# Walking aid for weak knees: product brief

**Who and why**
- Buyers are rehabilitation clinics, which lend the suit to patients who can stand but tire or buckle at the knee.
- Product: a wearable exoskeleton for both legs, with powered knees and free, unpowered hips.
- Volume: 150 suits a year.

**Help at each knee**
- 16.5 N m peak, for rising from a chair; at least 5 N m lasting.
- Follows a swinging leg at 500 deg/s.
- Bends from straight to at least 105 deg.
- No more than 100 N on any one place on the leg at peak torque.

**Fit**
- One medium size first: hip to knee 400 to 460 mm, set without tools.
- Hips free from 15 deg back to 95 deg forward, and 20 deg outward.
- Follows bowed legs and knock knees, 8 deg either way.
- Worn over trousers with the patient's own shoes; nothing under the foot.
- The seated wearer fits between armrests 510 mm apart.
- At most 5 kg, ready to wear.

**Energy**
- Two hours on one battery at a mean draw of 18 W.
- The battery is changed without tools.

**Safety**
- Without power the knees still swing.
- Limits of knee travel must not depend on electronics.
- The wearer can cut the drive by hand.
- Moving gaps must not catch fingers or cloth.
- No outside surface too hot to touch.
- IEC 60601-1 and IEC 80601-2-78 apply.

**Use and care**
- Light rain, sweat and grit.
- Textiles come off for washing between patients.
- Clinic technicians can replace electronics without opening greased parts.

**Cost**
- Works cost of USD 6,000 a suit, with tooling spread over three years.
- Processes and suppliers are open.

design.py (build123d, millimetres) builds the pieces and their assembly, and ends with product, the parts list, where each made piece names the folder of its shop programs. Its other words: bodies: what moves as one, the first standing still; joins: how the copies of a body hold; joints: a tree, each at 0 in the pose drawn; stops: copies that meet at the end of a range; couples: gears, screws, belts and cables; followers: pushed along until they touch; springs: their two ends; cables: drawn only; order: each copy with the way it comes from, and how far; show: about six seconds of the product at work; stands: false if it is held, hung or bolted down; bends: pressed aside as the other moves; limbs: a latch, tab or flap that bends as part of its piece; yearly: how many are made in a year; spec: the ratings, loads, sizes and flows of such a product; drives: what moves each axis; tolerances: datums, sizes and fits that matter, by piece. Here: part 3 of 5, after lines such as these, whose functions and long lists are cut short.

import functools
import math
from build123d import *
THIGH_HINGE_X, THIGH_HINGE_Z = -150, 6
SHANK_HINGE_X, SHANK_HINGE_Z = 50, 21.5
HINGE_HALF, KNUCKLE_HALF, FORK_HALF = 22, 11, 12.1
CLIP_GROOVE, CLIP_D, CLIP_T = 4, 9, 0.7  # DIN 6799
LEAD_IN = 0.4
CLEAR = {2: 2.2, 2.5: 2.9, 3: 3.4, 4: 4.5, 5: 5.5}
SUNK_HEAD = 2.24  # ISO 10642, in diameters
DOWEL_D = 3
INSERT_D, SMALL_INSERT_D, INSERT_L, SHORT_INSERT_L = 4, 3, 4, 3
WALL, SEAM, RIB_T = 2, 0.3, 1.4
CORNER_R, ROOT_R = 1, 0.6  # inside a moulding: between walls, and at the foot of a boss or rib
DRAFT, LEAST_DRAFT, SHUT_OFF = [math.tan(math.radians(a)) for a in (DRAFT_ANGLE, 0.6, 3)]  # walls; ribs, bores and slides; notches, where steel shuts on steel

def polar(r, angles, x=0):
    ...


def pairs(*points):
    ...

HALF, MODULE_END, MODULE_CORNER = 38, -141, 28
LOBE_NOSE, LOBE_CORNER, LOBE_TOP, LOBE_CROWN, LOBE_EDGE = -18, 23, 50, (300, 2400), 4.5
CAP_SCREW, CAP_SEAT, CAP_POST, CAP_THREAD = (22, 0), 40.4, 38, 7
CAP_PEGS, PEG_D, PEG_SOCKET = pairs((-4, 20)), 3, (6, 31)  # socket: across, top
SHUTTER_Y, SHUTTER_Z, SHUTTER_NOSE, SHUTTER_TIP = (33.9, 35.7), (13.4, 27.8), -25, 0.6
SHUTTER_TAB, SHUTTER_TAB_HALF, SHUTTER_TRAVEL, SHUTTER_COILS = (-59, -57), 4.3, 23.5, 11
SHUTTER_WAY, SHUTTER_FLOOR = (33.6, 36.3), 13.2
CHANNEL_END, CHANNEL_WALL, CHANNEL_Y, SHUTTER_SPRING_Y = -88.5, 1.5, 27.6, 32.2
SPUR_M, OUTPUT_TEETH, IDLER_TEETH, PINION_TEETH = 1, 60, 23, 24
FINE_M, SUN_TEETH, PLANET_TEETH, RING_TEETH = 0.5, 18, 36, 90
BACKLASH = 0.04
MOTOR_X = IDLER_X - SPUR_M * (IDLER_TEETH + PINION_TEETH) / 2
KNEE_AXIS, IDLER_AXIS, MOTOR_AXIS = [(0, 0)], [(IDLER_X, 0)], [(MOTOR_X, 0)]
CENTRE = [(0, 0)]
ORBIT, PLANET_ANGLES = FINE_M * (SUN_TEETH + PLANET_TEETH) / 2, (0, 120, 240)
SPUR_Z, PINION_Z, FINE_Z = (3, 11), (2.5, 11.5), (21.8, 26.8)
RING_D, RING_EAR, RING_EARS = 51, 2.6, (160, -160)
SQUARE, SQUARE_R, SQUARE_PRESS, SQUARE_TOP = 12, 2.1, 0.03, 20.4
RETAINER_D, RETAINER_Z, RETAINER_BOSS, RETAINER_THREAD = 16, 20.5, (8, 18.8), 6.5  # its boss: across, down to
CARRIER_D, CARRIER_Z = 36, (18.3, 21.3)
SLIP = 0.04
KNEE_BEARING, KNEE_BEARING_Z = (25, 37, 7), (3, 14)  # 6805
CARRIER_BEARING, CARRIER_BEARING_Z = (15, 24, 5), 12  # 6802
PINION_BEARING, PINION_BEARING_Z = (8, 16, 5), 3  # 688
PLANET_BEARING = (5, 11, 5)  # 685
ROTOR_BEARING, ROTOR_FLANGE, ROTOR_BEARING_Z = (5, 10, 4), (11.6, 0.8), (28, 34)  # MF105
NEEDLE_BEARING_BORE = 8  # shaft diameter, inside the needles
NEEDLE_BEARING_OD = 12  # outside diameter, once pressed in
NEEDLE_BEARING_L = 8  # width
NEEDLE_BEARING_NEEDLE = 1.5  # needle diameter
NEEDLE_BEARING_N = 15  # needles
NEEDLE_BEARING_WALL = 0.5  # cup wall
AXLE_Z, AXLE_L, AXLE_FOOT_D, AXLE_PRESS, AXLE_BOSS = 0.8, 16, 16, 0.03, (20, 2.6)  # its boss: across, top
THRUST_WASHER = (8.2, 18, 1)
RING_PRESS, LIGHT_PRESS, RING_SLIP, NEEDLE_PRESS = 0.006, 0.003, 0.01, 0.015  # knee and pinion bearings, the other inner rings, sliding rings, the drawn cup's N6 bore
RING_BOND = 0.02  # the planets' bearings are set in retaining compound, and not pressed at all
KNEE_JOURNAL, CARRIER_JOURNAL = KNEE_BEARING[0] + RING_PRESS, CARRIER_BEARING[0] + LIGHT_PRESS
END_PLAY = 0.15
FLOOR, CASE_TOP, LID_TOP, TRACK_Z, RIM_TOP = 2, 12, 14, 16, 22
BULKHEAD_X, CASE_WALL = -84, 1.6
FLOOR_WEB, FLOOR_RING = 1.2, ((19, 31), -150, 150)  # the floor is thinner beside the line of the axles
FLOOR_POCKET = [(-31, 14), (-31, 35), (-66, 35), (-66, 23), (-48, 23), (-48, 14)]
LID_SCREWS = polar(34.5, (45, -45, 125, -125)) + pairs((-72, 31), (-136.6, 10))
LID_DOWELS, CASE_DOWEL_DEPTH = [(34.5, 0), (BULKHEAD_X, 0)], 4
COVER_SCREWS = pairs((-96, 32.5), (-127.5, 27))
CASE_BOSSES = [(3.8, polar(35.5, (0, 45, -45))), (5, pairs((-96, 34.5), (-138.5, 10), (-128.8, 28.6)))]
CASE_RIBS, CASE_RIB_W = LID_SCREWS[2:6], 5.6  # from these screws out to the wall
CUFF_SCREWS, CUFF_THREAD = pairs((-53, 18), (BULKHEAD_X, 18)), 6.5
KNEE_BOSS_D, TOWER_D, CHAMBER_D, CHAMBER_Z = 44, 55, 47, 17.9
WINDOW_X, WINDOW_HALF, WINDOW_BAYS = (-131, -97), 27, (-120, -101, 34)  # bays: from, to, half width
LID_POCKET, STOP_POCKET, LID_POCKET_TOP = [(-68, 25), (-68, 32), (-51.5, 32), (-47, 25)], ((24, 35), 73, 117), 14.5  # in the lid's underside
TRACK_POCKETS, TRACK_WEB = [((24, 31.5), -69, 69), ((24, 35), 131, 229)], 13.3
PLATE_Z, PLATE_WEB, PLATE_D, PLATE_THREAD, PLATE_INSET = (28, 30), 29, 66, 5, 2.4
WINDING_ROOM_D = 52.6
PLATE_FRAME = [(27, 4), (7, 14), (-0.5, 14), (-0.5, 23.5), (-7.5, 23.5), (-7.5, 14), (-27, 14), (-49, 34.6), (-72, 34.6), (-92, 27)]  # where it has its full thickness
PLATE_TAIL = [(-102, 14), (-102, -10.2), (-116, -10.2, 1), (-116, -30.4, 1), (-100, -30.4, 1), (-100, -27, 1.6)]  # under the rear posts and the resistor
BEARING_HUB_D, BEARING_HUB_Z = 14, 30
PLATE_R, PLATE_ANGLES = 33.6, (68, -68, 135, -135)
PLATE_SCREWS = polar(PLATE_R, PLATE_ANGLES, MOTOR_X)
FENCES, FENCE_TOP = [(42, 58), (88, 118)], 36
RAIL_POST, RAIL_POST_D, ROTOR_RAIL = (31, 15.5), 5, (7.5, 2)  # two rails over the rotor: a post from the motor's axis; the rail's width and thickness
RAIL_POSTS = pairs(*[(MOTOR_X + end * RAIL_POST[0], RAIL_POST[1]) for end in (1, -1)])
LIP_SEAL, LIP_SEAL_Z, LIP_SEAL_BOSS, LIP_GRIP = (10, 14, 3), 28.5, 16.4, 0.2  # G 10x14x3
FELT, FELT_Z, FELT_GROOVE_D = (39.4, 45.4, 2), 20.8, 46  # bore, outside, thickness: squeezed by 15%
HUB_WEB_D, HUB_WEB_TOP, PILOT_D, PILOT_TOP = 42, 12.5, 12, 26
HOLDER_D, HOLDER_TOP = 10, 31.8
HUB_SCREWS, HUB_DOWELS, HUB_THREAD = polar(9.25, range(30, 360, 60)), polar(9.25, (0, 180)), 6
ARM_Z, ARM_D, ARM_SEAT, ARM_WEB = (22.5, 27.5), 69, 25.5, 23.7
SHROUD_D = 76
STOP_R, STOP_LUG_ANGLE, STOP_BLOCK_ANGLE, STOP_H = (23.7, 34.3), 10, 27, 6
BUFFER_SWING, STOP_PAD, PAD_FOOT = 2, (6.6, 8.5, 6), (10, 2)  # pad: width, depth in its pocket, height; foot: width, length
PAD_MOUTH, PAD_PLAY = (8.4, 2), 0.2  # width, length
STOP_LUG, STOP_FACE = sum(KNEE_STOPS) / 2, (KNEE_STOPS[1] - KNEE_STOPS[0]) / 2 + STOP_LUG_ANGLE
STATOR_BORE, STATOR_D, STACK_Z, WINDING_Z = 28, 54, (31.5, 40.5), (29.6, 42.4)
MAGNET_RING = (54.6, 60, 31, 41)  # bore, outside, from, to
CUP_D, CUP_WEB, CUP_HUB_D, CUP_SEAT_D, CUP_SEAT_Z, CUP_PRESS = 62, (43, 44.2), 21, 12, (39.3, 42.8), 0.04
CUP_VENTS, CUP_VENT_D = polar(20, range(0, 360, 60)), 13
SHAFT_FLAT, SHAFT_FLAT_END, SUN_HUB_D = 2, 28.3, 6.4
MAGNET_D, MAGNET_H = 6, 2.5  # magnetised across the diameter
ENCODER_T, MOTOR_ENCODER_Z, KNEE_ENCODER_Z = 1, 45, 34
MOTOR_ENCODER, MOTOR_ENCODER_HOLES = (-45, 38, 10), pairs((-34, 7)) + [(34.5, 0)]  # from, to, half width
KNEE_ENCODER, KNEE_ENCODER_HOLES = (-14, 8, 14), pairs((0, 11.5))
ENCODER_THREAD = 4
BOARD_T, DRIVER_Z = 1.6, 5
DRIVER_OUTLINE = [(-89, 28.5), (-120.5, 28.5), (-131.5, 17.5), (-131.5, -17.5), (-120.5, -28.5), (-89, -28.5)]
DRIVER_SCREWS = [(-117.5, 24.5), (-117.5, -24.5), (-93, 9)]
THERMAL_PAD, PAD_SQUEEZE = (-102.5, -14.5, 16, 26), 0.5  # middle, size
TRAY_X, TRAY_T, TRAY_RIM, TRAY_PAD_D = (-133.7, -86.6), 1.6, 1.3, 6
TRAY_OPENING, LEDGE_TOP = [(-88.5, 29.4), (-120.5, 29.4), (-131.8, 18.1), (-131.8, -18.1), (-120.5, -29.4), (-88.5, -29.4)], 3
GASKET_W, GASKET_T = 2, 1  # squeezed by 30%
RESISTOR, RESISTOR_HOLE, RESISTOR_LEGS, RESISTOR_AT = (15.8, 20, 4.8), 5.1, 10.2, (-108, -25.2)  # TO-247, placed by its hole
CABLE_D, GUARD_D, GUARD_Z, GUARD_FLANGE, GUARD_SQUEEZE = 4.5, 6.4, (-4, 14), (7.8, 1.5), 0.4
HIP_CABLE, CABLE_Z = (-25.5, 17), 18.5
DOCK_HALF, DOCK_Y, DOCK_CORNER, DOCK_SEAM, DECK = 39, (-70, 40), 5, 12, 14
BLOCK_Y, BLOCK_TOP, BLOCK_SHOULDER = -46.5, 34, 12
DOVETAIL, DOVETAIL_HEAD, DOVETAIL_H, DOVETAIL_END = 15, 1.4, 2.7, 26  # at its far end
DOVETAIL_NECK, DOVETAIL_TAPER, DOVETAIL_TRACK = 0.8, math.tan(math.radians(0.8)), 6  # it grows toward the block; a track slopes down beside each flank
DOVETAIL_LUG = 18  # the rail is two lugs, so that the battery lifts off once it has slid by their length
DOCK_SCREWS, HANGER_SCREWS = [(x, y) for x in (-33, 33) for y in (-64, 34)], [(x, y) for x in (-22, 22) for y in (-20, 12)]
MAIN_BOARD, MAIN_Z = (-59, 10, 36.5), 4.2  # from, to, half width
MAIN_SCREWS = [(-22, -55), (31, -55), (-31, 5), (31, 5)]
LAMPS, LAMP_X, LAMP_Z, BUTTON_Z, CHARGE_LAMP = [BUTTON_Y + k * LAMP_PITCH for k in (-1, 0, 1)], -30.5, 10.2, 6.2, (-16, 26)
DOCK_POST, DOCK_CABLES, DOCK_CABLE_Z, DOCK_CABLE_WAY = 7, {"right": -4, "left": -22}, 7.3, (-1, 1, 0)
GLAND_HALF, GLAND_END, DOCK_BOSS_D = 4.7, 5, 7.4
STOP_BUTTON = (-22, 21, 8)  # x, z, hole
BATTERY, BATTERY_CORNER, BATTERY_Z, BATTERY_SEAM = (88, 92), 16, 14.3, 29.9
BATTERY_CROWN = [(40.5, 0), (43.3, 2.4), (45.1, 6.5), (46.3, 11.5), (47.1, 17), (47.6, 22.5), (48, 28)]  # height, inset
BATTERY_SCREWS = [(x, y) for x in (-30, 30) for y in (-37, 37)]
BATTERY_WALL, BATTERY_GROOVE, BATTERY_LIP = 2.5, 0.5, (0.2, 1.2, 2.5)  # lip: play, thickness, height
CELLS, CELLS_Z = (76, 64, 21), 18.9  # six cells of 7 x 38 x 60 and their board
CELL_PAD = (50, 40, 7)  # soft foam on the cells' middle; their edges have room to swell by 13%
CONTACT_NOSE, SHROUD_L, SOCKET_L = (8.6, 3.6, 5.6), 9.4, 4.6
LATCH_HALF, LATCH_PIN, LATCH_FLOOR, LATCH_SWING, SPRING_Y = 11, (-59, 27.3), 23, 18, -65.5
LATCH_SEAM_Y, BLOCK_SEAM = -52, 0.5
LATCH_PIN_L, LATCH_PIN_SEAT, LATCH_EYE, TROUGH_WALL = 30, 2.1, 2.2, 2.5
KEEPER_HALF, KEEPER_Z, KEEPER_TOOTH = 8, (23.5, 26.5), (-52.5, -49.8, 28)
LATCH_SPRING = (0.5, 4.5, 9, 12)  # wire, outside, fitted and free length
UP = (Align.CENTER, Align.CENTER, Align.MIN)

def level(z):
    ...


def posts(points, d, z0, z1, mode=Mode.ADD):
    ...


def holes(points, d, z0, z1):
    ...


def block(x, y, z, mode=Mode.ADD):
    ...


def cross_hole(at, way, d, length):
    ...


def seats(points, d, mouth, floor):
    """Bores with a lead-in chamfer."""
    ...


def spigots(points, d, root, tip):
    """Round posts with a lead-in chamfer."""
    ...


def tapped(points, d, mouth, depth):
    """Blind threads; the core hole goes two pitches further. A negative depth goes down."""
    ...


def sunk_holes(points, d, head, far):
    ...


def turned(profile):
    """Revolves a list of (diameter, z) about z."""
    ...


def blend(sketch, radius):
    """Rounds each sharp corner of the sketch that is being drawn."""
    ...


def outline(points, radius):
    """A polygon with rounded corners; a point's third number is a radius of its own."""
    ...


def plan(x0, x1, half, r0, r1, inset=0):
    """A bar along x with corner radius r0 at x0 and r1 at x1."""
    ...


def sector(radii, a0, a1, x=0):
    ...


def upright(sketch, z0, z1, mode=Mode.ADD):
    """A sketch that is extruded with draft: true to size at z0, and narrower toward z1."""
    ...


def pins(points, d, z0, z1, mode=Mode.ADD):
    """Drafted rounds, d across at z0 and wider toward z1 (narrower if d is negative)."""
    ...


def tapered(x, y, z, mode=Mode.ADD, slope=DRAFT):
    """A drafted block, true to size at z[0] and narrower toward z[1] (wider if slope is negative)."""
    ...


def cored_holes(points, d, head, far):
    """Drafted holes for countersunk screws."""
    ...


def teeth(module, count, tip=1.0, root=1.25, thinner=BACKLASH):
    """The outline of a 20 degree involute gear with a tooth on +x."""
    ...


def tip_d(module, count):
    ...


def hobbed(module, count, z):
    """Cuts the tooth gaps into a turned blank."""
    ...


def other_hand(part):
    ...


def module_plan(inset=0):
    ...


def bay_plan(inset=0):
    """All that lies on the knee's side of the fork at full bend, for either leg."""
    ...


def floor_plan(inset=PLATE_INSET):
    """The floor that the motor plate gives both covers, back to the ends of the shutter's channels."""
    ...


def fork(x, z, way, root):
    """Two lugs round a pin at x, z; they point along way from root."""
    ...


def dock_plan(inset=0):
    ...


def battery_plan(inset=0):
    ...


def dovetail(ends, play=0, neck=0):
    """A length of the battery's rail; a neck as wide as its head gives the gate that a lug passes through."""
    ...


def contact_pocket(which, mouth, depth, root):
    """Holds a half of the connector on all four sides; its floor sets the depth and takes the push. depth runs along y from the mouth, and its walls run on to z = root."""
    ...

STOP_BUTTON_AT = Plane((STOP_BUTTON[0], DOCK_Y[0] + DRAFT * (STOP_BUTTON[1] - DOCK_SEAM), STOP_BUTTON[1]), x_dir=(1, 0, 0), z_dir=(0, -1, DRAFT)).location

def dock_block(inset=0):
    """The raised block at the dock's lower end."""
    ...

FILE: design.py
def dock_cover_moulding():
    trough, under, lugs = LATCH_HALF + SEAM, LATCH_FLOOR - TROUGH_WALL, ((BLOCK_Y - SEAM, BLOCK_Y + DOVETAIL_LUG), (DOVETAIL_END - DOVETAIL_LUG, DOVETAIL_END))
    with BuildPart() as p:
        upright(dock_plan(), DOCK_SEAM, DECK)
        split(bisect_by=Plane.ZX.offset(BLOCK_Y - WALL))
        with BuildSketch(Plane.YZ * Pos(BLOCK_Y - 0.1, DECK)):  # a cove at the block's foot
            Rectangle(CORNER_R, CORNER_R, align=Align.MIN)
            Circle(CORNER_R, align=Align.MIN, mode=Mode.SUBTRACT)
        extrude(amount=DOCK_HALF - SEAM, both=True)
        with BuildPart(mode=Mode.SUBTRACT):
            with BuildSketch(Plane.YZ):
                Polygon((BLOCK_Y, DECK), (DOCK_Y[1], DECK - LEAST_DRAFT * (DOCK_Y[1] - BLOCK_Y)), (DOCK_Y[1], DECK), align=None)
            extrude(amount=DOVETAIL + DOVETAIL_TRACK, both=True)
            with Locations(Plane.ZX):
                tapered((0, BLOCK_TOP), (-DOVETAIL - DOVETAIL_TRACK, DOVETAIL + DOVETAIL_TRACK), (DOCK_Y[1], BLOCK_Y), Mode.INTERSECT)
            add(dovetail((BLOCK_Y, DOCK_Y[1])), mode=Mode.SUBTRACT)
        add([dock_block(), *map(dovetail, lugs)])
        with BuildPart(mode=Mode.SUBTRACT) as pockets:
            for start, end in lugs:
                tapered((WALL - DOVETAIL, DOVETAIL - WALL), (start + WALL * (start > 0), end - WALL), (DOCK_SEAM, DECK + DOVETAIL_H - WALL))
            fillet(pockets.edges() - pockets.edges().group_by(Axis.Z)[0], CORNER_R)
        with BuildPart(mode=Mode.SUBTRACT) as hollow:
            add(dock_block(WALL))
            with BuildPart(mode=Mode.SUBTRACT) as saddle:
                tapered((-trough - TROUGH_WALL, trough + TROUGH_WALL), DOCK_Y, (under, BLOCK_TOP), slope=-DRAFT)
                fillet(saddle.edges().filter_by(Axis.Y).group_by(Axis.Z)[0], WALL)
            fillet(hollow.edges(Select.NEW) + hollow.faces().sort_by(Axis.Y)[-1].edges() - hollow.edges().group_by(Axis.Z)[0], CORNER_R)
            tapered((-LATCH_PIN_L / 2, LATCH_PIN_L / 2), (LATCH_PIN[0] - TROUGH_WALL, LATCH_PIN[0] + TROUGH_WALL), (under, BLOCK_TOP), Mode.SUBTRACT, -DRAFT)
            pins(DOCK_SCREWS, DOCK_BOSS_D, DOCK_POST, BLOCK_TOP, Mode.SUBTRACT)
            for x, y in DOCK_SCREWS[::2]:  # each boss is joined to its corner
                tapered((x - math.copysign(TROUGH_WALL, x), 2 * x), (DOCK_Y[0], y + TROUGH_WALL), (DOCK_SEAM, BLOCK_TOP), Mode.SUBTRACT, -LEAST_DRAFT)
        tapered((-trough, trough), (DOCK_Y[0], BLOCK_Y), (LATCH_FLOOR, BLOCK_TOP), Mode.SUBTRACT, -DRAFT)
        with BuildPart(mode=Mode.SUBTRACT):  # the seam across the block
            tapered((-2 * DOCK_HALF, 2 * DOCK_HALF), (LATCH_SEAM_Y - SEAM / 2, LATCH_SEAM_Y + 2.5 * SEAM), (BLOCK_TOP, DECK), slope=LEAST_DRAFT)
            add(dock_block(BLOCK_SEAM), mode=Mode.SUBTRACT)
        pins(DOCK_SCREWS, DOCK_BOSS_D, DOCK_POST, DOCK_SEAM)
        holes(DOCK_SCREWS, INSERT_D, DOCK_POST, DOCK_POST + INSERT_L)
        for bosses, top in ((DOCK_SCREWS[::2], BLOCK_TOP - 5.5), (DOCK_SCREWS[1::2], DOCK_SEAM + 0.8)):
            pins(bosses, -INSERT_D, DOCK_POST + INSERT_L, top, Mode.SUBTRACT)
        holes([(0, SPRING_Y)], LATCH_SPRING[1] + 0.7, LATCH_FLOOR - 1, LATCH_FLOOR)
        contact_pocket("dock", BLOCK_Y, -SHROUD_L, BLOCK_TOP - WALL / 2)
    return p.part


def make_dock_cover():
    with BuildPart() as p:
        add(dock_cover_moulding())
        with Locations(Plane.YZ):
            holes([LATCH_PIN], LATCH_PIN_SEAT, -LATCH_PIN_L / 2 - 1, DOCK_HALF)
        with Locations(STOP_BUTTON_AT):
            Cylinder(STOP_BUTTON[2] / 2 + 0.1, 3 * WALL, mode=Mode.SUBTRACT)
    return p.part


LATCH_UNDER = KEEPER_TOOTH[2] + 0.4


def latch_moulding():
    """Its pin lies in line with the keeper's pull. One heel holds it level without a battery, the other ends its stroke."""
    under, nose, hook, (y, z), swing = LATCH_UNDER, BLOCK_Y - 0.5, KEEPER_TOOTH[1] + SEAM, LATCH_PIN, math.radians(LATCH_SWING)
    across, tail_z = (-LATCH_HALF, LATCH_HALF), z - (z - LATCH_FLOOR - (y - DOCK_Y[0]) * math.sin(swing)) / math.cos(swing)
    top, seat, barrel = BLOCK_TOP + 0.5, LATCH_SPRING[1] + 1.1, 3.2
    with BuildPart() as p:
        with BuildSketch(Plane.YZ):
            Polygon((hook, KEEPER_Z[1]), (nose - 1.4, KEEPER_Z[1]), (nose, KEEPER_Z[1] + 1.4), (nose, under), (hook, under), align=None)
            with Locations((y, under)):
                SlotCenterToCenter(2 * (under - z), 2 * barrel, rotation=90)
        extrude(amount=LATCH_HALF, both=True)
        tapered(across, (y + 1, y + 4.7), (LATCH_FLOOR, under), slope=-DRAFT)
        block(across, (DOCK_Y[0], DOCK_Y[0] + 1.3), (tail_z, under))
        tapered(across, (DOCK_Y[0], nose), (under, LATCH_FLOOR), Mode.INTERSECT)
        tapered(across, (DOCK_Y[0], nose), (under, top))
        chamfer(p.edges().group_by(Axis.Z)[-1].sort_by(Axis.Y)[0], 2)
        block(across, (LATCH_SEAM_Y, LATCH_SEAM_Y + 2 * SEAM), (BLOCK_TOP, top), Mode.SUBTRACT)
        holes([(0, SPRING_Y)], seat, under, LATCH_FLOOR - 1 + LATCH_SPRING[2])
        with BuildPart(mode=Mode.SUBTRACT):  # it is cored out between four webs, which carry the pin
            tapered((seat / 2 + RIB_T, LATCH_HALF - WALL), (DOCK_Y[0] + WALL, hook - SEAM), (LATCH_FLOOR, top - WALL))
            mirror(about=Plane.YZ)
            tapered((-seat / 2, seat / 2), (y - 1.5, hook - SEAM), (LATCH_FLOOR, top - WALL))
    return p.part


def make_battery_latch():
    with BuildPart() as p:
        add(latch_moulding())
        cross_hole((0, *LATCH_PIN), (1, 0, 0), LATCH_EYE, 2 * LATCH_HALF)
    return p.part


def make_latch_spring():
    wire, outside, length, _ = LATCH_SPRING
    with BuildPart() as p:
        posts(CENTRE, outside, 0, length)
        holes(CENTRE, outside - 2 * wire, 0, length)
    return p.part


def battery_base_moulding():
    end, (tip, barb, high), (_, thick, lip), rim, floor = -BATTERY[1] / 2, KEEPER_TOOTH, BATTERY_LIP, BATTERY_SEAM - SEAM, BATTERY_Z + WALL
    gate, far = DOVETAIL_END - DOVETAIL_LUG, DOVETAIL_END + 2 * SEAM
    with BuildPart(mode=Mode.PRIVATE) as form:
        upright(battery_plan(), rim, BATTERY_Z)
        chamfer(form.edges().group_by(Axis.Z)[0], 4)
        for inset, top in ((BATTERY_GROOVE, BATTERY_SEAM), (BATTERY_WALL - thick, BATTERY_SEAM + lip)):  # the lid seats on the rim behind the seam's groove, and is sealed round a lip
            extrude(level(rim) * battery_plan(inset), top - rim, dir=(0, 0, 1))
    with BuildPart() as p:
        add(form.part)
        with BuildPart(mode=Mode.SUBTRACT) as hollow:
            upright(battery_plan(BATTERY_WALL), BATTERY_SEAM + lip, floor)
            fillet(hollow.edges().group_by(Axis.Z)[0], 4)
            wide = DOVETAIL + DOVETAIL_HEAD + 1.4 * WALL
            upright(Rot(0, 0, 90) * plan(2 * end, far + RIB_T, wide, WALL, WALL), floor, CELLS_Z, Mode.SUBTRACT)  # roofs the rail's groove, and carries the cells
            fillet(hollow.edges(Select.NEW).filter_by_position(Axis.Z, 0, CELLS_Z - SEAM), CORNER_R)
        with GridLocations(KEEPER_HALF - RIB_T, 0, 3, 1):  # three ribs back the keeper
            tapered((-RIB_T / 2, RIB_T / 2), (end + WALL, end + 6), (CELLS_Z, KEEPER_Z[1]), slope=LEAST_DRAFT)
        contact_pocket("battery", end, SOCKET_L, floor)
        add(form.part, mode=Mode.INTERSECT)
        add([dovetail((end, far), SEAM), dovetail((gate - DOVETAIL_LUG - 2, gate), SEAM, DOVETAIL_HEAD)], mode=Mode.SUBTRACT)
        pins(BATTERY_SCREWS, 8, BATTERY_SEAM, floor)
        cored_holes(BATTERY_SCREWS, 3, BATTERY_Z, BATTERY_SEAM)
        with BuildPart():  # the keeper that the latch holds
            with BuildSketch(Plane.YZ):
                Polygon((end + 1, KEEPER_Z[0]), (end + 1, KEEPER_Z[1]), (barb, KEEPER_Z[1]), (barb, high), (barb - 0.6, high), (tip, KEEPER_Z[1] - 0.4), (tip, KEEPER_Z[0]), align=None)
            extrude(amount=KEEPER_HALF, both=True)
            tapered((-KEEPER_HALF, KEEPER_HALF), (tip, 0), (KEEPER_Z[0], high), Mode.INTERSECT)
    return p.part


def make_battery_base():
    with BuildPart() as p:
        add(battery_base_moulding())
        cross_hole((-BATTERY[0] / 2, *CHARGE_LAMP), (1, 0, 0), 1.6, 3 * WALL)
    return p.part


def make_battery_lid():
    shoulder, (play, thick, lip) = BATTERY_CROWN[0][0], BATTERY_LIP
    with BuildPart() as p:
        for wall, mode in ((0, Mode.ADD), (WALL, Mode.SUBTRACT)):
            with BuildPart(mode=mode) as dome:
                sections = [level(z - 0.8 * wall) * battery_plan(max(inset, DRAFT * (shoulder - BATTERY_SEAM)) + wall) for z, inset in BATTERY_CROWN]
                loft([level(BATTERY_SEAM) * battery_plan(wall), *sections[:2]], ruled=True)  # the side, and a facet, which meets the crown in a crease
                loft(sections[1:])
                if wall:
                    fillet([edge for edge in dome.edges() if any(abs(edge.center().Z - section.center().Z) < 0.01 for section in sections[:2])], WALL)
                    pins(BATTERY_SCREWS, 8, BATTERY_SEAM, BATTERY_CROWN[-1][0], Mode.SUBTRACT)
        with BuildPart(mode=Mode.SUBTRACT) as rebate:
            extrude(level(BATTERY_SEAM) * (battery_plan(BATTERY_WALL - thick - play) - battery_plan(BATTERY_WALL + play)), lip + play, dir=(0, 0, 1))
            fillet(rebate.faces().sort_by(Axis.Z)[-1].outer_wire().edges(), 2.5 * play)
        holes(BATTERY_SCREWS, INSERT_D, BATTERY_SEAM, BATTERY_SEAM + INSERT_L)
        pins(BATTERY_SCREWS, -INSERT_D, BATTERY_SEAM + INSERT_L, shoulder + WALL, Mode.SUBTRACT)
    return p.part


def make_cell_pad():
    with BuildPart() as p:
        with BuildSketch():
            RectangleRounded(*CELL_PAD[:2], 8)
        extrude(amount=CELL_PAD[2])
    return p.part


# ======== Knee module: case, lid, motor plate
WASHER_SEAT = SPUR_Z[1] + END_PLAY + THRUST_WASHER[2]


def make_gear_case():
    knee_bore, pinion_bore = KNEE_BEARING[0], PINION_BEARING[0]
    with BuildPart() as p:
        with BuildSketch() as s:
            add(module_plan())
            with Locations((MODULE_END, 0)):
                Rectangle(12, 2 * HINGE_HALF)
        extrude(amount=CASE_TOP)
        fork(THIGH_HINGE_X, THIGH_HINGE_Z, -1, MODULE_END)
        with BuildSketch(mode=Mode.PRIVATE) as s:
            add(module_plan(CASE_WALL))
            with Locations((BULKHEAD_X, 0)):
                Rectangle(CASE_WALL, 2 * HALF, mode=Mode.SUBTRACT)
            for radius, points in CASE_BOSSES:
                with Locations(*points):
                    Circle(radius, mode=Mode.SUBTRACT)
            for x, y in CASE_RIBS:
                SlotCenterPoint((x, math.copysign(HALF, y)), (x, y), CASE_RIB_W, mode=Mode.SUBTRACT)
            with Locations(*CUFF_SCREWS, LID_DOWELS[1]):
                Circle(4, mode=Mode.SUBTRACT)
            blend(s, 2.2)
        board_bay, gear_room = s.faces().sort_by(Axis.X)
        extrude(level(FLOOR) * gear_room, CASE_TOP, dir=(0, 0, 1), mode=Mode.SUBTRACT)
        extrude(level(LEDGE_TOP) * board_bay, CASE_TOP, dir=(0, 0, 1), mode=Mode.SUBTRACT)
        extrude(outline(TRAY_OPENING, 1.6), LEDGE_TOP, dir=(0, 0, 1), mode=Mode.SUBTRACT)  # the tray's gasket bears on the ledge round it
        with BuildSketch(level(FLOOR_WEB)) as s:
            add(sector(*FLOOR_RING))
            fillet(s.vertices(), 3.3)
            for side in (1, -1):
                add(outline([(x, side * y) for x, y in FLOOR_POCKET[::side]], 3.3))
        extrude(amount=FLOOR - FLOOR_WEB, mode=Mode.SUBTRACT)
        posts(KNEE_AXIS, knee_bore + 3, FLOOR, KNEE_BEARING_Z[0])
        spigots(KNEE_AXIS, knee_bore - RING_SLIP, FLOOR, KNEE_BEARING_Z[0] + KNEE_BEARING[2])
        holes(KNEE_AXIS, knee_bore - 2 * WALL, FLOOR, CASE_TOP)
        posts(MOTOR_AXIS, pinion_bore + 2.4, FLOOR, PINION_BEARING_Z)
        spigots(MOTOR_AXIS, pinion_bore - RING_SLIP, FLOOR, PINION_BEARING_Z + PINION_BEARING[2])
        posts(IDLER_AXIS, AXLE_BOSS[0], FLOOR, AXLE_BOSS[1])
        holes(IDLER_AXIS, AXLE_FOOT_D, AXLE_Z, AXLE_BOSS[1])
        block(TRAY_X, (-HALF, HALF), (0, FLOOR), Mode.SUBTRACT)
        sunk_holes(LID_SCREWS, 2.5, 0, CASE_TOP)
        holes(COVER_SCREWS, CLEAR[3], 0, CASE_TOP)
        holes(LID_DOWELS, DOWEL_D, CASE_TOP - CASE_DOWEL_DEPTH, CASE_TOP)
        tapped(CUFF_SCREWS, 3, 0, CUFF_THREAD)
    return p.part


def tray_plan(inset=0):
    with BuildSketch(mode=Mode.PRIVATE) as s:
        add(module_plan(inset))
        with Locations((sum(TRAY_X) / 2, 0)):
            Rectangle(TRAY_X[1] - TRAY_X[0] - SEAM - 2 * inset, 3 * HALF, mode=Mode.INTERSECT)
    return s.sketch


def make_driver_tray():
    """The floor of the board's bay. The cover's screws draw its four pads against the case, and the board comes out on it while the gears stay closed."""
    with BuildPart() as p:
        extrude(tray_plan(), TRAY_RIM, dir=(0, 0, 1))
        extrude(tray_plan(GASKET_W + SEAM), TRAY_T, dir=(0, 0, 1))
        posts(COVER_SCREWS, TRAY_PAD_D, TRAY_RIM, FLOOR)
        with Locations(THERMAL_PAD[:2]):
            Box(*THERMAL_PAD[2:], FLOOR + PAD_SQUEEZE, align=UP)
        posts(DRIVER_SCREWS, 5.2, TRAY_T, DRIVER_Z)
        holes(DRIVER_SCREWS, 2.5, 0, DRIVER_Z)
        sunk_holes(COVER_SCREWS, 3, 0, FLOOR)
    return p.part


def make_tray_gasket():
    with BuildPart() as p:
        extrude(tray_plan() - tray_plan(GASKET_W), GASKET_T, dir=(0, 0, 1))
    return p.part


def ring_plan(play=0):
    """The ring gear's outside, with the two ears that key it."""
    with BuildSketch(mode=Mode.PRIVATE) as s:
        Circle(RING_D / 2 + play / 2)
        with Locations(*polar(RING_D / 2, RING_EARS)):
            Circle(RING_EAR + play)
        blend(s, 2.1)
    return s.sketch


def make_gear_lid():
    with BuildPart() as p:
        with BuildSketch(level(CASE_TOP)):
            add(module_plan())
            add([plan(*WINDOW_X, WINDOW_HALF, 16, 5), plan(*WINDOW_BAYS, 5.5, 5.5)], mode=Mode.SUBTRACT)
        extrude(amount=LID_TOP - CASE_TOP)
        posts(KNEE_AXIS, 2 * HALF, LID_TOP, RIM_TOP)
        with BuildSketch(level(LID_TOP)) as s:  # the rim round the stops runs into the tower
            Rectangle(HALF + 8, 40, align=(Align.MAX, Align.CENTER))
            add(bay_plan(), mode=Mode.SUBTRACT)
            Circle(HALF)
            fillet([v for v in s.vertices() if v.X < 0 and abs(math.hypot(v.X, v.Y) - HALF) < 0.01], 2.2)
            split(bisect_by=Plane.YZ.offset(-HALF + 6), keep=Keep.BOTTOM)
        extrude(amount=RIM_TOP - LID_TOP)
        with BuildSketch(level(TRACK_Z)) as s:  # the lug's track; both stops are left standing in it, each with a pocket for its buffer
            track, behind = (KNEE_BOSS_D / 2, HALF - CASE_WALL), STOP_FACE + STOP_BLOCK_ANGLE
            add([sector(track, -STOP_FACE, STOP_FACE), sector(track, behind, 360 - behind)])
            fillet(s.vertices(), 1.6)
            add([Rot(0, 0, STOP_FACE) * pad_pocket(), Rot(0, 0, -STOP_FACE) * pad_pocket(-1)])
        extrude(amount=RIM_TOP - TRACK_Z, mode=Mode.SUBTRACT)
        add(make_tube(FELT[0], FELT_GROOVE_D, FELT_Z, RIM_TOP), mode=Mode.SUBTRACT)
        with BuildSketch(level(TRACK_WEB)) as s:
            add([sector(*pocket) for pocket in TRACK_POCKETS])
            fillet(s.vertices(), 3.3)
        extrude(amount=TRACK_Z - TRACK_WEB, mode=Mode.SUBTRACT)
        with BuildSketch(level(LID_TOP)) as s:  # the tower round the planets, with flanks that close the fork's bays
            with Locations(*MOTOR_AXIS):
                Circle(TOWER_D / 2)
                for angle in PLATE_ANGLES[2:]:
                    SlotCenterPoint(polar(PLATE_R - 5, [angle])[0], polar(PLATE_R, [angle])[0], 6.2)
            with Locations(*polar(RING_D / 2, RING_EARS, MOTOR_X)):
                Circle(RING_EAR + 2.5)
            blend(s, 2.2)
            with Locations((CHANNEL_END - CHANNEL_WALL, 0)):
                Rectangle(CHANNEL_WALL, 2 * (HALF - PLATE_INSET), align=(Align.MIN, Align.CENTER))
                Rectangle(-CHANNEL_END, 2 * SHUTTER_WAY[0], align=(Align.MIN, Align.CENTER))
            add(bay_plan(), mode=Mode.SUBTRACT)
            Circle(HALF - CASE_WALL, mode=Mode.SUBTRACT)
        extrude(amount=PLATE_Z[0] - LID_TOP)
        holes(KNEE_AXIS, 2 * (HALF + SEAM), RIM_TOP, PLATE_Z[0])
        with BuildSketch(level(TRACK_Z)):  # for either leg, a channel for the shutter's spring
            with Locations(*pairs(((CHANNEL_END + SHUTTER_TAB[1]) / 2, HALF))):
                RectangleRounded(SHUTTER_TAB[1] - CHANNEL_END, 2 * (HALF - CHANNEL_Y), 1.6)
        extrude(amount=PLATE_Z[0], mode=Mode.SUBTRACT)
        with BuildSketch(level(SHUTTER_FLOOR)):  # and a groove for its blade
            ends, wide = (SHUTTER_TAB[0] - SHUTTER_TRAVEL, SHUTTER_NOSE), SHUTTER_WAY[1] - SHUTTER_WAY[0]
            with Locations(*pairs((sum(ends) / 2, sum(SHUTTER_WAY) / 2))):
                SlotCenterToCenter(ends[1] - ends[0], wide)
        extrude(amount=LID_TOP - SHUTTER_FLOOR, mode=Mode.SUBTRACT)
        extrude(Pos(MOTOR_X, 0, FINE_Z[0]) * ring_plan(SLIP), 10, dir=(0, 0, 1), mode=Mode.SUBTRACT)
        holes(MOTOR_AXIS, CHAMBER_D, CHAMBER_Z, PLATE_Z[0])
        with BuildSketch(level(LID_TOP)) as s:
            add(sector((14.5, CHAMBER_D / 2), 22, 338, MOTOR_X))
            fillet(s.vertices(), 3.5)
        extrude(amount=CHAMBER_Z - LID_TOP, mode=Mode.SUBTRACT)
        with BuildSketch(level(CASE_TOP)) as s:
            add(sector(*STOP_POCKET))
            fillet(s.vertices(), 3.3)
            add(outline(LID_POCKET[::-1], 3.3))
            mirror(about=Plane.XZ)
        extrude(amount=LID_POCKET_TOP - CASE_TOP, dir=(0, 0, 1), mode=Mode.SUBTRACT)
        posts(LID_SCREWS[6:], 4.6, LID_TOP, TRACK_Z)
        block((MODULE_END, MODULE_END + WALL), (-2.9, 2.9), (LID_TOP, CABLE_Z - (GUARD_D - GUARD_SQUEEZE) / 2))  # the cover clamps the cable's guard on it
        holes(KNEE_AXIS, HUB_WEB_D + 1.5, CASE_TOP, HUB_WEB_TOP + 0.6)
        seats(KNEE_AXIS, KNEE_BEARING[1] + RING_SLIP, HUB_WEB_TOP + 0.6, KNEE_BEARING_Z[1] + KNEE_BEARING[2] + END_PLAY)
        holes(KNEE_AXIS, KNEE_BEARING[1] - 3, CASE_TOP, RIM_TOP)
        seats(MOTOR_AXIS, CARRIER_BEARING[1] + RING_SLIP, CASE_TOP, CARRIER_BEARING_Z + CARRIER_BEARING[2] + END_PLAY)
        holes(MOTOR_AXIS, CARRIER_BEARING[1] - 3, CASE_TOP, CHAMBER_Z)
        holes(IDLER_AXIS, THRUST_WASHER[1] + 0.5, CASE_TOP, WASHER_SEAT)
        seats(IDLER_AXIS, NEEDLE_BEARING_BORE + 2 * RING_SLIP, WASHER_SEAT, AXLE_Z + AXLE_L + 0.3)
        holes(LID_SCREWS, 2.5, CASE_TOP, TRACK_Z)
        holes(COVER_SCREWS, CLEAR[3], CASE_TOP, LID_TOP)
        holes(LID_DOWELS, DOWEL_D + 0.03, CASE_TOP, CHAMBER_Z)
        tapped(PLATE_SCREWS, 2.5, PLATE_Z[0], -PLATE_THREAD)
    return p.part


MOTOR_ENCODER_POSTS = [(MOTOR_X + x, y) for x, y in MOTOR_ENCODER_HOLES]
STATOR_TOP = STACK_Z[1]
ROTOR_SEAT = (ROTOR_BEARING_Z[0] + ROTOR_FLANGE[1], ROTOR_BEARING_Z[1] + ROTOR_BEARING[2] - ROTOR_FLANGE[1])


def make_motor_plate():
    """Carries the motor, and is the sealed floor of the room under both covers."""
    low, top = PLATE_Z
    frame = outline(PLATE_FRAME + PLATE_TAIL + [(x, -y) for x, y in PLATE_FRAME[::-1]], 2.2)
    with BuildPart() as p:
        extrude(level(low) * frame, top - low, dir=(0, 0, 1))
        with BuildSketch(level(low)) as s:
            add([frame, floor_plan()])
            fillet([v for v in s.vertices() if MOTOR_X / 2 < v.X < LOBE_NOSE], 1.6)
        extrude(amount=PLATE_WEB - low)
        extrude(Pos(MOTOR_X, 0, low) * ring_plan(), low - FINE_Z[1] - 0.1, dir=(0, 0, -1))  # the pilot's ears clock the plate, and so centre the knee's seal
        chamfer(p.edges().group_by(Axis.Z)[0], LEAD_IN)
        holes(MOTOR_AXIS, CHAMBER_D, FINE_Z[1], low)
        holes(MOTOR_AXIS, WINDING_ROOM_D, PLATE_WEB, top)
        extrude(level(PLATE_WEB) * plan(MOTOR_X - 60, MOTOR_X, 4.2, 3.2, 3.2), top, dir=(0, 0, 1), mode=Mode.SUBTRACT)  # the motor's leads pass under the rotor
        posts(MOTOR_AXIS, STATOR_BORE + 2, PLATE_WEB, STACK_Z[0])
        spigots(MOTOR_AXIS, STATOR_BORE - SLIP, top, STATOR_TOP)
        holes(MOTOR_AXIS, STATOR_BORE - 2 * WALL, BEARING_HUB_Z, STATOR_TOP)
        posts(MOTOR_AXIS, BEARING_HUB_D, BEARING_HUB_Z, ROTOR_SEAT[1])
        seats(MOTOR_AXIS, ROTOR_BEARING[1], *ROTOR_SEAT[::-1])  # one reamed bore for both bearings, which seat on their flanges
        holes(MOTOR_AXIS, ROTOR_FLANGE[0] + 0.6, low, ROTOR_SEAT[0])
        seats(MOTOR_AXIS, ROTOR_BEARING[1], *ROTOR_SEAT)
        holes([RESISTOR_AT], CLEAR[3], low, top)
        for angles in FENCES:  # fences keep the encoder lead off the rotor
            extrude(level(top) * sector((CUP_D / 2 + 0.8, PLATE_D / 2), *angles, MOTOR_X), FENCE_TOP - top, dir=(0, 0, 1))
        posts(MOTOR_ENCODER_POSTS + RAIL_POSTS, RAIL_POST_D, top, MOTOR_ENCODER_Z)
        tapped(MOTOR_ENCODER_POSTS, 2, MOTOR_ENCODER_Z, -ENCODER_THREAD)
        tapped(RAIL_POSTS, 2.5, MOTOR_ENCODER_Z, -PLATE_THREAD)
        with BuildSketch(level(top)) as s:
            Circle(LIP_SEAL_BOSS / 2)
            SlotCenterToCenter(2 * KNEE_ENCODER_HOLES[0][1], 5, rotation=90)
            blend(s, 1.6)
        extrude(amount=LIP_SEAL_Z + LIP_SEAL[2] - top)
        seats(KNEE_AXIS, LIP_SEAL[1], LIP_SEAL_Z + LIP_SEAL[2], LIP_SEAL_Z)
        holes(KNEE_AXIS, HOLDER_D + 1.5, low, top)
        posts(KNEE_ENCODER_HOLES, 5, top, KNEE_ENCODER_Z)
        tapped(KNEE_ENCODER_HOLES, 2, KNEE_ENCODER_Z, -ENCODER_THREAD)
        posts([CAP_SCREW], 7, top, CAP_POST)
        tapped([CAP_SCREW], 3, CAP_POST, -CAP_THREAD)
        posts(CAP_PEGS, PEG_SOCKET[0], top, PEG_SOCKET[1])
        holes(CAP_PEGS, PEG_D + 0.4, PLATE_WEB, PEG_SOCKET[1])
        holes(PLATE_SCREWS, CLEAR[2.5], low, top)
    return p.part


def make_rotor_rail():
    """Two of them stand higher than the encoder board, and take a push on the motor cover past board and rotor into the plate."""
    with BuildPart() as p:
        with BuildSketch():
            SlotCenterToCenter(2 * RAIL_POST[0], ROTOR_RAIL[0])
        extrude(amount=ROTOR_RAIL[1])
        sunk_holes(polar(RAIL_POST[0], (0, 180)), 2.5, ROTOR_RAIL[1], 0)
    return p.part


# ======== Gears and rotor
C = LEAD_IN
OUTPUT_SEAT, PINION_SEAT = KNEE_BEARING_Z[0] + KNEE_BEARING[2], PINION_BEARING_Z + PINION_BEARING[2]
CARRIER_FOOT = CARRIER_BEARING_Z + CARRIER_BEARING[2]
OUTPUT_OUTSIDE = [(tip_d(SPUR_M, OUTPUT_TEETH), SPUR_Z[0]), (tip_d(SPUR_M, OUTPUT_TEETH), SPUR_Z[1]), (HUB_WEB_D, SPUR_Z[1]), (HUB_WEB_D, HUB_WEB_TOP),
                  (KNEE_BEARING[0] + 3, HUB_WEB_TOP), (KNEE_BEARING[0] + 3, KNEE_BEARING_Z[1]), (KNEE_JOURNAL, KNEE_BEARING_Z[1]),
                  (KNEE_JOURNAL, ARM_Z[0] - C), (KNEE_BEARING[0] - 2 * C, ARM_Z[0]), (PILOT_D - SLIP, ARM_Z[0]), (PILOT_D - SLIP, PILOT_TOP - C), (PILOT_D - SLIP - 2 * C, PILOT_TOP)]
OUTPUT_BORE = [(KNEE_BEARING[1] + 2 * C, SPUR_Z[0]), (KNEE_BEARING[1] - RING_PRESS, SPUR_Z[0] + C), (KNEE_BEARING[1] - RING_PRESS, OUTPUT_SEAT),
               (KNEE_BEARING[1] - 4, OUTPUT_SEAT), (KNEE_BEARING[1] - 4, OUTPUT_SEAT + 0.6)]
OUTPUT_GROOVE = (40.6, 52, 9)  # between the bearing's seat and the toothed rim: inside, outside, up to
OUTPUT_HOLES, OUTPUT_HOLE_D, HUB_CORES = polar(23.4, range(10, 360, 20)), 4.5, [(20, 14.5), (13, 20)]
PINION_OUTSIDE = [(tip_d(SPUR_M, PINION_TEETH), PINION_Z[0]), (tip_d(SPUR_M, PINION_TEETH), PINION_Z[1]), (CARRIER_BEARING[0] + 2.5, PINION_Z[1]),
                  (CARRIER_BEARING[0] + 2.5, CARRIER_BEARING_Z), (CARRIER_JOURNAL, CARRIER_BEARING_Z), (CARRIER_JOURNAL, CARRIER_FOOT - C), (CARRIER_BEARING[0] - 2 * C, CARRIER_FOOT)]
PINION_BORE = [(PINION_BEARING[1] + 2 * C, PINION_Z[0]), (PINION_BEARING[1] - RING_PRESS, PINION_Z[0] + C), (PINION_BEARING[1] - RING_PRESS, PINION_SEAT),
               (PINION_BEARING[1] - 3, PINION_SEAT), (PINION_BEARING[1] - 3, PINION_SEAT + 0.6)]
SHAFT_SHOULDER = ROTOR_BEARING_Z[1] + ROTOR_BEARING[2]
ROTOR_JOURNAL, SHAFT_FLANGE_D = ROTOR_BEARING[0] + LIGHT_PRESS, CUP_SEAT_D + 3

SHAFT_OUTSIDE = [(ROTOR_BEARING[0] - 2 * C, FINE_Z[0]), (ROTOR_JOURNAL, FINE_Z[0] + C), (ROTOR_JOURNAL, SHAFT_SHOULDER), (SUN_HUB_D, SHAFT_SHOULDER),
                 (SUN_HUB_D, SHAFT_SHOULDER + 0.5), (SHAFT_FLANGE_D, SHAFT_SHOULDER + 0.5), (SHAFT_FLANGE_D, CUP_SEAT_Z[0]),
                 (CUP_SEAT_D + CUP_PRESS, CUP_SEAT_Z[0]), (CUP_SEAT_D + CUP_PRESS, CUP_SEAT_Z[1] - C), (CUP_SEAT_D - C, CUP_SEAT_Z[1])]
CUP_INSIDE = [(MAGNET_RING[1] + SLIP + C, MAGNET_RING[2]), (MAGNET_RING[1] + SLIP, MAGNET_RING[2] + C), (MAGNET_RING[1] + SLIP, MAGNET_RING[3]), (MAGNET_RING[1] - 2, MAGNET_RING[3])]
CUP_DISH_D = CUP_HUB_D - 3
AXLE_PROFILE = [(NEEDLE_BEARING_BORE - 2 * C, AXLE_Z + AXLE_L), (NEEDLE_BEARING_BORE, AXLE_Z + AXLE_L - C), (NEEDLE_BEARING_BORE, SPUR_Z[0] - END_PLAY),
                (AXLE_FOOT_D + AXLE_PRESS, SPUR_Z[0] - END_PLAY), (AXLE_FOOT_D + AXLE_PRESS, AXLE_Z + 0.3), (AXLE_FOOT_D - 0.6, AXLE_Z)]
RETAINER_PROFILE = [RETAINER_BOSS, (RETAINER_BOSS[0], RETAINER_Z), (RETAINER_D, RETAINER_Z), (RETAINER_D, CARRIER_Z[1])]
RETAINER_ROOM = (RETAINER_BOSS[0] + 0.3, RETAINER_BOSS[1] - 0.2)


def make_output_gear():
    with BuildPart() as p:
        turned(OUTPUT_OUTSIDE + [(0, PILOT_TOP), (0, OUTPUT_BORE[-1][1])] + OUTPUT_BORE[::-1])
        hobbed(SPUR_M, OUTPUT_TEETH, SPUR_Z)
        add(make_tube(*OUTPUT_GROOVE[:2], SPUR_Z[0], OUTPUT_GROOVE[2]), mode=Mode.SUBTRACT)
        holes(OUTPUT_HOLES, OUTPUT_HOLE_D, *SPUR_Z)
        for d, top in HUB_CORES:
            holes(CENTRE, d, OUTPUT_SEAT, top)
        holes(CENTRE, MAGNET_D + 0.1, PILOT_TOP - MAGNET_H, PILOT_TOP)
        tapped(HUB_SCREWS, 3, ARM_Z[0], -HUB_THREAD)
        holes(HUB_DOWELS, DOWEL_D + 0.03, ARM_Z[0] - CASE_DOWEL_DEPTH, ARM_Z[0])
    return p.part


HOLDER_PROFILE = [(MAGNET_D - 2 * C, PILOT_TOP - 2), (MAGNET_D, PILOT_TOP - 2 + C), (MAGNET_D, PILOT_TOP), (HOLDER_D, PILOT_TOP), (HOLDER_D, HOLDER_TOP - C), (HOLDER_D - 2 * C, HOLDER_TOP)]


def make_magnet_holder():
    """Keeps the knee's magnet clear of the steel hub, which would short its field."""
    with BuildPart() as p:
        turned([(0, HOLDER_PROFILE[0][1]), *HOLDER_PROFILE, (0, HOLDER_TOP)])
        holes(CENTRE, MAGNET_D + 0.1, HOLDER_TOP - MAGNET_H, HOLDER_TOP)
    return p.part


def spur_gear(module, count, z, bore):
    with BuildPart() as p:
        posts(CENTRE, tip_d(module, count), *z)
        seats(CENTRE, bore, z[1], z[0])
        hobbed(module, count, z)
    return p.part


def make_idler_gear():
    return spur_gear(SPUR_M, IDLER_TEETH, SPUR_Z, NEEDLE_BEARING_OD - NEEDLE_PRESS)


def make_idler_axle():
    """Its broad foot spreads the tooth forces in the case, and is the idler's lower thrust face."""
    with BuildPart() as p:
        turned([(0, AXLE_Z + AXLE_L), *AXLE_PROFILE, (0, AXLE_Z)])
    return p.part


def make_planet_gear():
    return spur_gear(FINE_M, PLANET_TEETH, FINE_Z, PLANET_BEARING[1] + RING_BOND)


def sun_bore():
    with BuildSketch(mode=Mode.PRIVATE) as s:
        Circle((ROTOR_BEARING[0] + SLIP) / 2)
        split(bisect_by=Plane.YZ.offset(SHAFT_FLAT + SLIP / 2), keep=Keep.BOTTOM)
    return s.sketch


def make_sun_gear():
    with BuildPart() as p:
        posts(CENTRE, tip_d(FINE_M, SUN_TEETH), *FINE_Z)
        hobbed(FINE_M, SUN_TEETH, FINE_Z)
        posts(CENTRE, SUN_HUB_D, FINE_Z[1], ROTOR_BEARING_Z[0])
        extrude(sun_bore(), ROTOR_BEARING_Z[0], dir=(0, 0, 1), mode=Mode.SUBTRACT)
    return p.part


def make_pinion():
    with BuildPart() as p:
        turned(PINION_OUTSIDE + [(0, CARRIER_FOOT), (0, PINION_BORE[-1][1])] + PINION_BORE[::-1])
        hobbed(SPUR_M, PINION_TEETH, PINION_Z)
        with BuildSketch(level(CARRIER_FOOT)):
            Circle(PINION_OUTSIDE[-1][0] / 2)
            Rectangle(SQUARE + SQUARE_PRESS, SQUARE + SQUARE_PRESS, mode=Mode.INTERSECT)
        extrude(amount=SQUARE_TOP - CARRIER_FOOT)
        chamfer(p.edges().group_by(Axis.Z)[-1], 0.3)
        holes(CENTRE, *RETAINER_ROOM, SQUARE_TOP)
        tapped(CENTRE, 3, RETAINER_ROOM[1], -RETAINER_THREAD)
    return p.part


def make_carrier_retainer():
    """Its screw draws the carrier onto the pinion's square, and clamps it against the bearing."""
    with BuildPart() as p:
        turned([(0, RETAINER_BOSS[1]), *RETAINER_PROFILE, (0, CARRIER_Z[1])])
        sunk_holes(CENTRE, 3, CARRIER_Z[1], RETAINER_BOSS[1])
    return p.part


def make_planet_carrier():
    """The planets' pins are milled from the solid with it."""
    with BuildPart() as p:
        with BuildSketch(level(CARRIER_Z[0])) as s:
            Circle(11)
            with PolarLocations(ORBIT / 2, len(PLANET_ANGLES)):
                SlotCenterToCenter(ORBIT, CARRIER_D - 2 * ORBIT)
            blend(s, 5.5)
        extrude(amount=CARRIER_Z[1] - CARRIER_Z[0])
        posts(CENTRE, CARRIER_BEARING[0] + 2.5, CARRIER_FOOT, CARRIER_Z[0])
        posts(polar(ORBIT, PLANET_ANGLES), 6.8, CARRIER_Z[1], FINE_Z[0])
        spigots(polar(ORBIT, PLANET_ANGLES), PLANET_BEARING[0] - RING_BOND, *FINE_Z)
        holes(CENTRE, RETAINER_D + 0.6, RETAINER_Z, CARRIER_Z[1])
        with BuildSketch():
            RectangleRounded(SQUARE, SQUARE, SQUARE_R)
        extrude(amount=FINE_Z[0], mode=Mode.SUBTRACT)
    return p.part


def ring_teeth():
    return teeth(FINE_M, RING_TEETH, tip=1.25, root=0.9, thinner=-BACKLASH)


def make_ring_gear():
    with BuildPart() as p:
        with BuildSketch(level(FINE_Z[0])):
            add(ring_plan())
            add(ring_teeth(), mode=Mode.SUBTRACT)
        extrude(amount=FINE_Z[1] - FINE_Z[0])
    return p.part


def make_rotor_shaft():
    with BuildPart() as p:
        turned([(0, FINE_Z[0])] + SHAFT_OUTSIDE + [(0, CUP_SEAT_Z[1])])
        block((SHAFT_FLAT, 3), (-3, 3), (FINE_Z[0], SHAFT_FLAT_END), Mode.SUBTRACT)
        holes(CENTRE, MAGNET_D + 0.1, CUP_SEAT_Z[1] - MAGNET_H, CUP_SEAT_Z[1])
    return p.part


def make_rotor_cup():
    (under, top), (foot, face) = CUP_WEB, CUP_SEAT_Z
    with BuildPart() as p:
        turned(CUP_INSIDE + [(CUP_INSIDE[-1][0], under), (CUP_HUB_D, under), (CUP_HUB_D, foot), (CUP_SEAT_D, foot), (CUP_SEAT_D, face), (CUP_DISH_D, face),
                             (CUP_DISH_D, top), (CUP_D - 2, top), (CUP_D, top - 1), (CUP_D, MAGNET_RING[2])])
        holes(CUP_VENTS, CUP_VENT_D, under, top)
    return p.part


# ======== Output arm, shroud and stops
def pad_pocket(way=1):
    """Behind a stop's face, which lies on +x: a mouth, and a wider chamber that the buffer bulges into."""
    with BuildSketch(mode=Mode.PRIVATE) as s:
        with Locations((sum(STOP_R) / 2, 0)):
            Rectangle(PAD_MOUTH[0], 4 * PAD_MOUTH[1])
        with Locations((sum(STOP_R) / 2, way * (PAD_MOUTH[1] + STOP_PAD[1]) / 2)):
            RectangleRounded(PAD_FOOT[0] + 2 * PAD_PLAY, STOP_PAD[1] - PAD_MOUTH[1], 1.6)
    return s.sketch


@functools.cache
def make_right_output_arm():
    with BuildPart() as p:
        with BuildSketch(level(ARM_Z[0])):
            Circle(ARM_D / 2)
            Rectangle(SHANK_HINGE_X, 2 * HINGE_HALF, align=(Align.MIN, Align.CENTER))
        extrude(amount=ARM_Z[1] - ARM_Z[0])
        fork(SHANK_HINGE_X, SHANK_HINGE_Z, 1, HALF + 1)
        with BuildSketch(level(ARM_WEB)) as s:
            add(sector((16, ARM_D / 2 - 2.5), STOP_LUG + 20, 360 - 50))
            fillet(s.vertices(), 5.5)
        extrude(amount=ARM_Z[1], mode=Mode.SUBTRACT)
        with BuildSketch(level(ARM_Z[0]).rotated((0, 0, STOP_LUG))):  # the stop lug
            add(sector(STOP_R, -STOP_LUG_ANGLE, STOP_LUG_ANGLE))
        extrude(amount=STOP_H, dir=(0, 0, -1))
        holes(CENTRE, 26, ARM_SEAT, ARM_Z[1])
        seats(CENTRE, PILOT_D, *ARM_Z)
        holes(HUB_SCREWS, CLEAR[3], *ARM_Z)
        holes(HUB_DOWELS, DOWEL_D + 0.03, *ARM_Z)
    return p.part


def make_left_output_arm():
    return other_hand(make_right_output_arm())


def make_slot_shroud():
    with BuildPart() as p:
        posts(CENTRE, SHROUD_D, *ARM_Z)
        holes(CENTRE, ARM_D + 0.1, *ARM_Z)
        block((0, SHROUD_D), (-HINGE_HALF - 0.2, HINGE_HALF + 0.2), ARM_Z, Mode.SUBTRACT)
    return p.part


def make_felt_seal():
    """Oiled; it runs under the output arm, and keeps grit and water from the knee bearing and the gears."""
    return make_tube(*FELT[:2], 0, FELT[2])


def make_stop_pad():
    """A buffer of hard polyurethane, 65 Shore D. Squeezed by 1 mm it takes 0.35 J at 20 N m, more than the rotor brings at the controller's limit of 570 deg/s, before the lug meets the metal; a runaway motor brings 0.6 J, and the metal takes the rest."""
    (wide, deep, high), middle = STOP_PAD, sum(STOP_R) / 2
    with BuildPart() as p:
        with BuildSketch() as s:
            with Locations((middle, deep)):
                Rectangle(wide, 2 * deep, align=(Align.CENTER, Align.MAX))
                Rectangle(*PAD_FOOT, align=(Align.CENTER, Align.MAX))
            fillet(s.vertices().group_by(Axis.Y)[-1], 1.5)
            split(bisect_by=Plane.ZX.rotated((0, 0, -BUFFER_SWING)))
        extrude(amount=high)
    return p.part


# ======== Boards
def sensor_board(size, screws):
    with BuildPart() as p:
        extrude(plan(*size, 2, 2), ENCODER_T, dir=(0, 0, 1))
        holes(screws, CLEAR[2], 0, ENCODER_T)
    return p.part


def make_motor_encoder_board():
    return sensor_board(MOTOR_ENCODER, MOTOR_ENCODER_HOLES)


def make_knee_encoder_board():
    return sensor_board(KNEE_ENCODER, KNEE_ENCODER_HOLES)


def make_driver_board():
    with BuildPart() as p:
        extrude(Face(Wire.make_polygon(DRIVER_OUTLINE)), BOARD_T, dir=(0, 0, 1))
        holes(DRIVER_SCREWS, 2.7, 0, BOARD_T)
    return p.part


def make_thermal_pad():
    with BuildPart() as p:
        Box(*THERMAL_PAD[2:], DRIVER_Z - FLOOR, align=UP)
    return p.part


def make_main_board():
    with BuildPart() as p:
        block((-MAIN_BOARD[2], MAIN_BOARD[2]), MAIN_BOARD[:2], (0, BOARD_T))
        holes(MAIN_SCREWS, 2.5, 0, BOARD_T)
    return p.part


# ======== Bought parts
def make_screw(kind, d, length):
    head = {"ISO10642": [(d, -0.62 * d), (SUNK_HEAD * d, 0)],
            "ISO4762": [(d, 0), (d + 2.5 if d > 2.5 else 1.8 * d, 0), (d + 2.5 if d > 2.5 else 1.8 * d, 0.9 * d), (1.65 * d, d)],
            "ISO7380": [(d, 0), (1.9 * d, 0), (1.9 * d, 0.08 * d), (1.6 * d, 0.32 * d), (0.9 * d, 0.55 * d)],
            "wafer": [(d, 0), (2 * d, 0), (2 * d, 0.25 * d)],
            "ISO7045": [(d, 0), (2 * d, 0), (2 * d, 0.35 * d), (1.2 * d, 0.8 * d)]}[kind]
    top = head[-1][1]
    with BuildPart() as p:
        turned([(0, -length), (0.8 * d, -length), (d, 0.1 * d - length), *head, (0, top)])
        with BuildSketch(level(top)):
            if kind in ("ISO7045", "wafer"):
                Rectangle(d, d / 4)
                Rectangle(d / 4, d)
            else:
                key = d - 0.5 if kind == "ISO4762" else min(d - 1, 2.5)
                RegularPolygon(key / 2, 6, major_radius=False)
        extrude(amount=-0.36 * d, mode=Mode.SUBTRACT)
    return p.part


def make_tube(bore, outside, z0, z1):
    with BuildPart() as p:
        posts(CENTRE, outside, z0, z1)
        holes(CENTRE, bore, z0, z1)
    return p.part


def make_dowel(d, length):
    with BuildPart() as p:
        posts(CENTRE, d, 0, length)
        chamfer(p.edges().filter_by(GeomType.CIRCLE), min(0.1 * d, 0.08 * length))
    return p.part


def make_inner_ring(size):
    bore, outside, width = size
    return make_tube(bore, bore + 0.32 * (outside - bore), 0, width)


def make_outer_ring(size):
    bore, outside, width = size
    with BuildPart() as p:
        add(make_tube(bore + 0.32 * (outside - bore) + 0.06, outside, 0, width))
        for z in (0, width - 0.3):  # the seals lie below the faces
            holes(CENTRE, outside - 0.3 * (outside - bore), z, z + 0.3)
    return p.part


def make_flanged_ring(size, flange):
    with BuildPart() as p:
        add(make_outer_ring(size))
        add(make_tube(size[1], flange[0], 0, flange[1]))
    return p.part


def make_braking_resistor():
    width, length, high = RESISTOR
    with BuildPart() as p:
        block((-width / 2, width / 2), (-RESISTOR_HOLE, length - RESISTOR_HOLE), (0, high))
        holes(CENTRE, 3.6, 0, high)
    return p.part


def make_lip_seal():
    bore, outside, width = LIP_SEAL
    with BuildPart() as p:
        turned([(outside, 0), (outside, width), (bore + 1, width), (bore - LIP_GRIP, 0.8), (bore + 0.8, 0.5), (bore + 1.8, width - 0.8), (outside - 1.4, width - 0.8), (outside - 1.4, 0)])
    return p.part


def make_needle_bearing_cup():
    with BuildPart() as cup:
        Cylinder(NEEDLE_BEARING_OD / 2, NEEDLE_BEARING_L)
        fillet(cup.edges().filter_by(GeomType.CIRCLE), 0.8 * NEEDLE_BEARING_WALL)  # drawn and rolled over
        Cylinder(NEEDLE_BEARING_OD / 2 - NEEDLE_BEARING_WALL, NEEDLE_BEARING_L - 2 * NEEDLE_BEARING_WALL, mode=Mode.SUBTRACT)
        Cylinder(NEEDLE_BEARING_BORE / 2 + 0.2 * NEEDLE_BEARING_NEEDLE, NEEDLE_BEARING_L, mode=Mode.SUBTRACT)  # the lips keep the cage in
    return Pos(0, 0, NEEDLE_BEARING_L / 2) * cup.part


def make_needle_bearing_needles():
    middle, room = (NEEDLE_BEARING_BORE + NEEDLE_BEARING_NEEDLE) / 2, NEEDLE_BEARING_L - 2 * NEEDLE_BEARING_WALL
    with BuildPart() as needles:
        Cylinder(middle + 0.25 * NEEDLE_BEARING_NEEDLE, room - 0.2)  # the cage
        Cylinder(middle - 0.2 * NEEDLE_BEARING_NEEDLE, room, mode=Mode.SUBTRACT)
        with PolarLocations(middle, NEEDLE_BEARING_N):
            Cylinder(NEEDLE_BEARING_NEEDLE / 2 - 0.01, room - 0.4 * NEEDLE_BEARING_NEEDLE - 0.6)
    return Pos(0, 0, NEEDLE_BEARING_L / 2) * needles.part


def make_bush(size):
    bore, outside, length, flange, thick = size
    with BuildPart() as p:
        posts(CENTRE, flange, 0, thick)
        spigots(CENTRE, outside, 0, thick - length)
        seats(CENTRE, bore, thick, thick - length)
    return p.part


def make_e_clip():
    with BuildPart() as p:
        with BuildSketch():
            Circle(CLIP_D / 2)
            Circle(CLIP_GROOVE / 2, mode=Mode.SUBTRACT)
            Rectangle(CLIP_D, 0.835 * CLIP_GROOVE, align=(Align.MIN, Align.CENTER), mode=Mode.SUBTRACT)
        extrude(amount=CLIP_T)
    return p.part


def make_stator():
    slots, middle = 18, sum(STACK_Z) / 2
    with BuildPart() as p:
        add(make_tube(STATOR_BORE, STATOR_BORE + 6, *STACK_Z))
        with Locations((0, 0, middle)), PolarLocations(21.1, slots, 180):
            Box(9, 5.2, WINDING_Z[1] - WINDING_Z[0])
        with BuildSketch(level(STACK_Z[0])):
            with PolarLocations(0, slots, 180):
                add(sector((STATOR_D / 2 - 1.6, STATOR_D / 2), -8, 8))
        extrude(amount=STACK_Z[1] - STACK_Z[0])
    return p.part
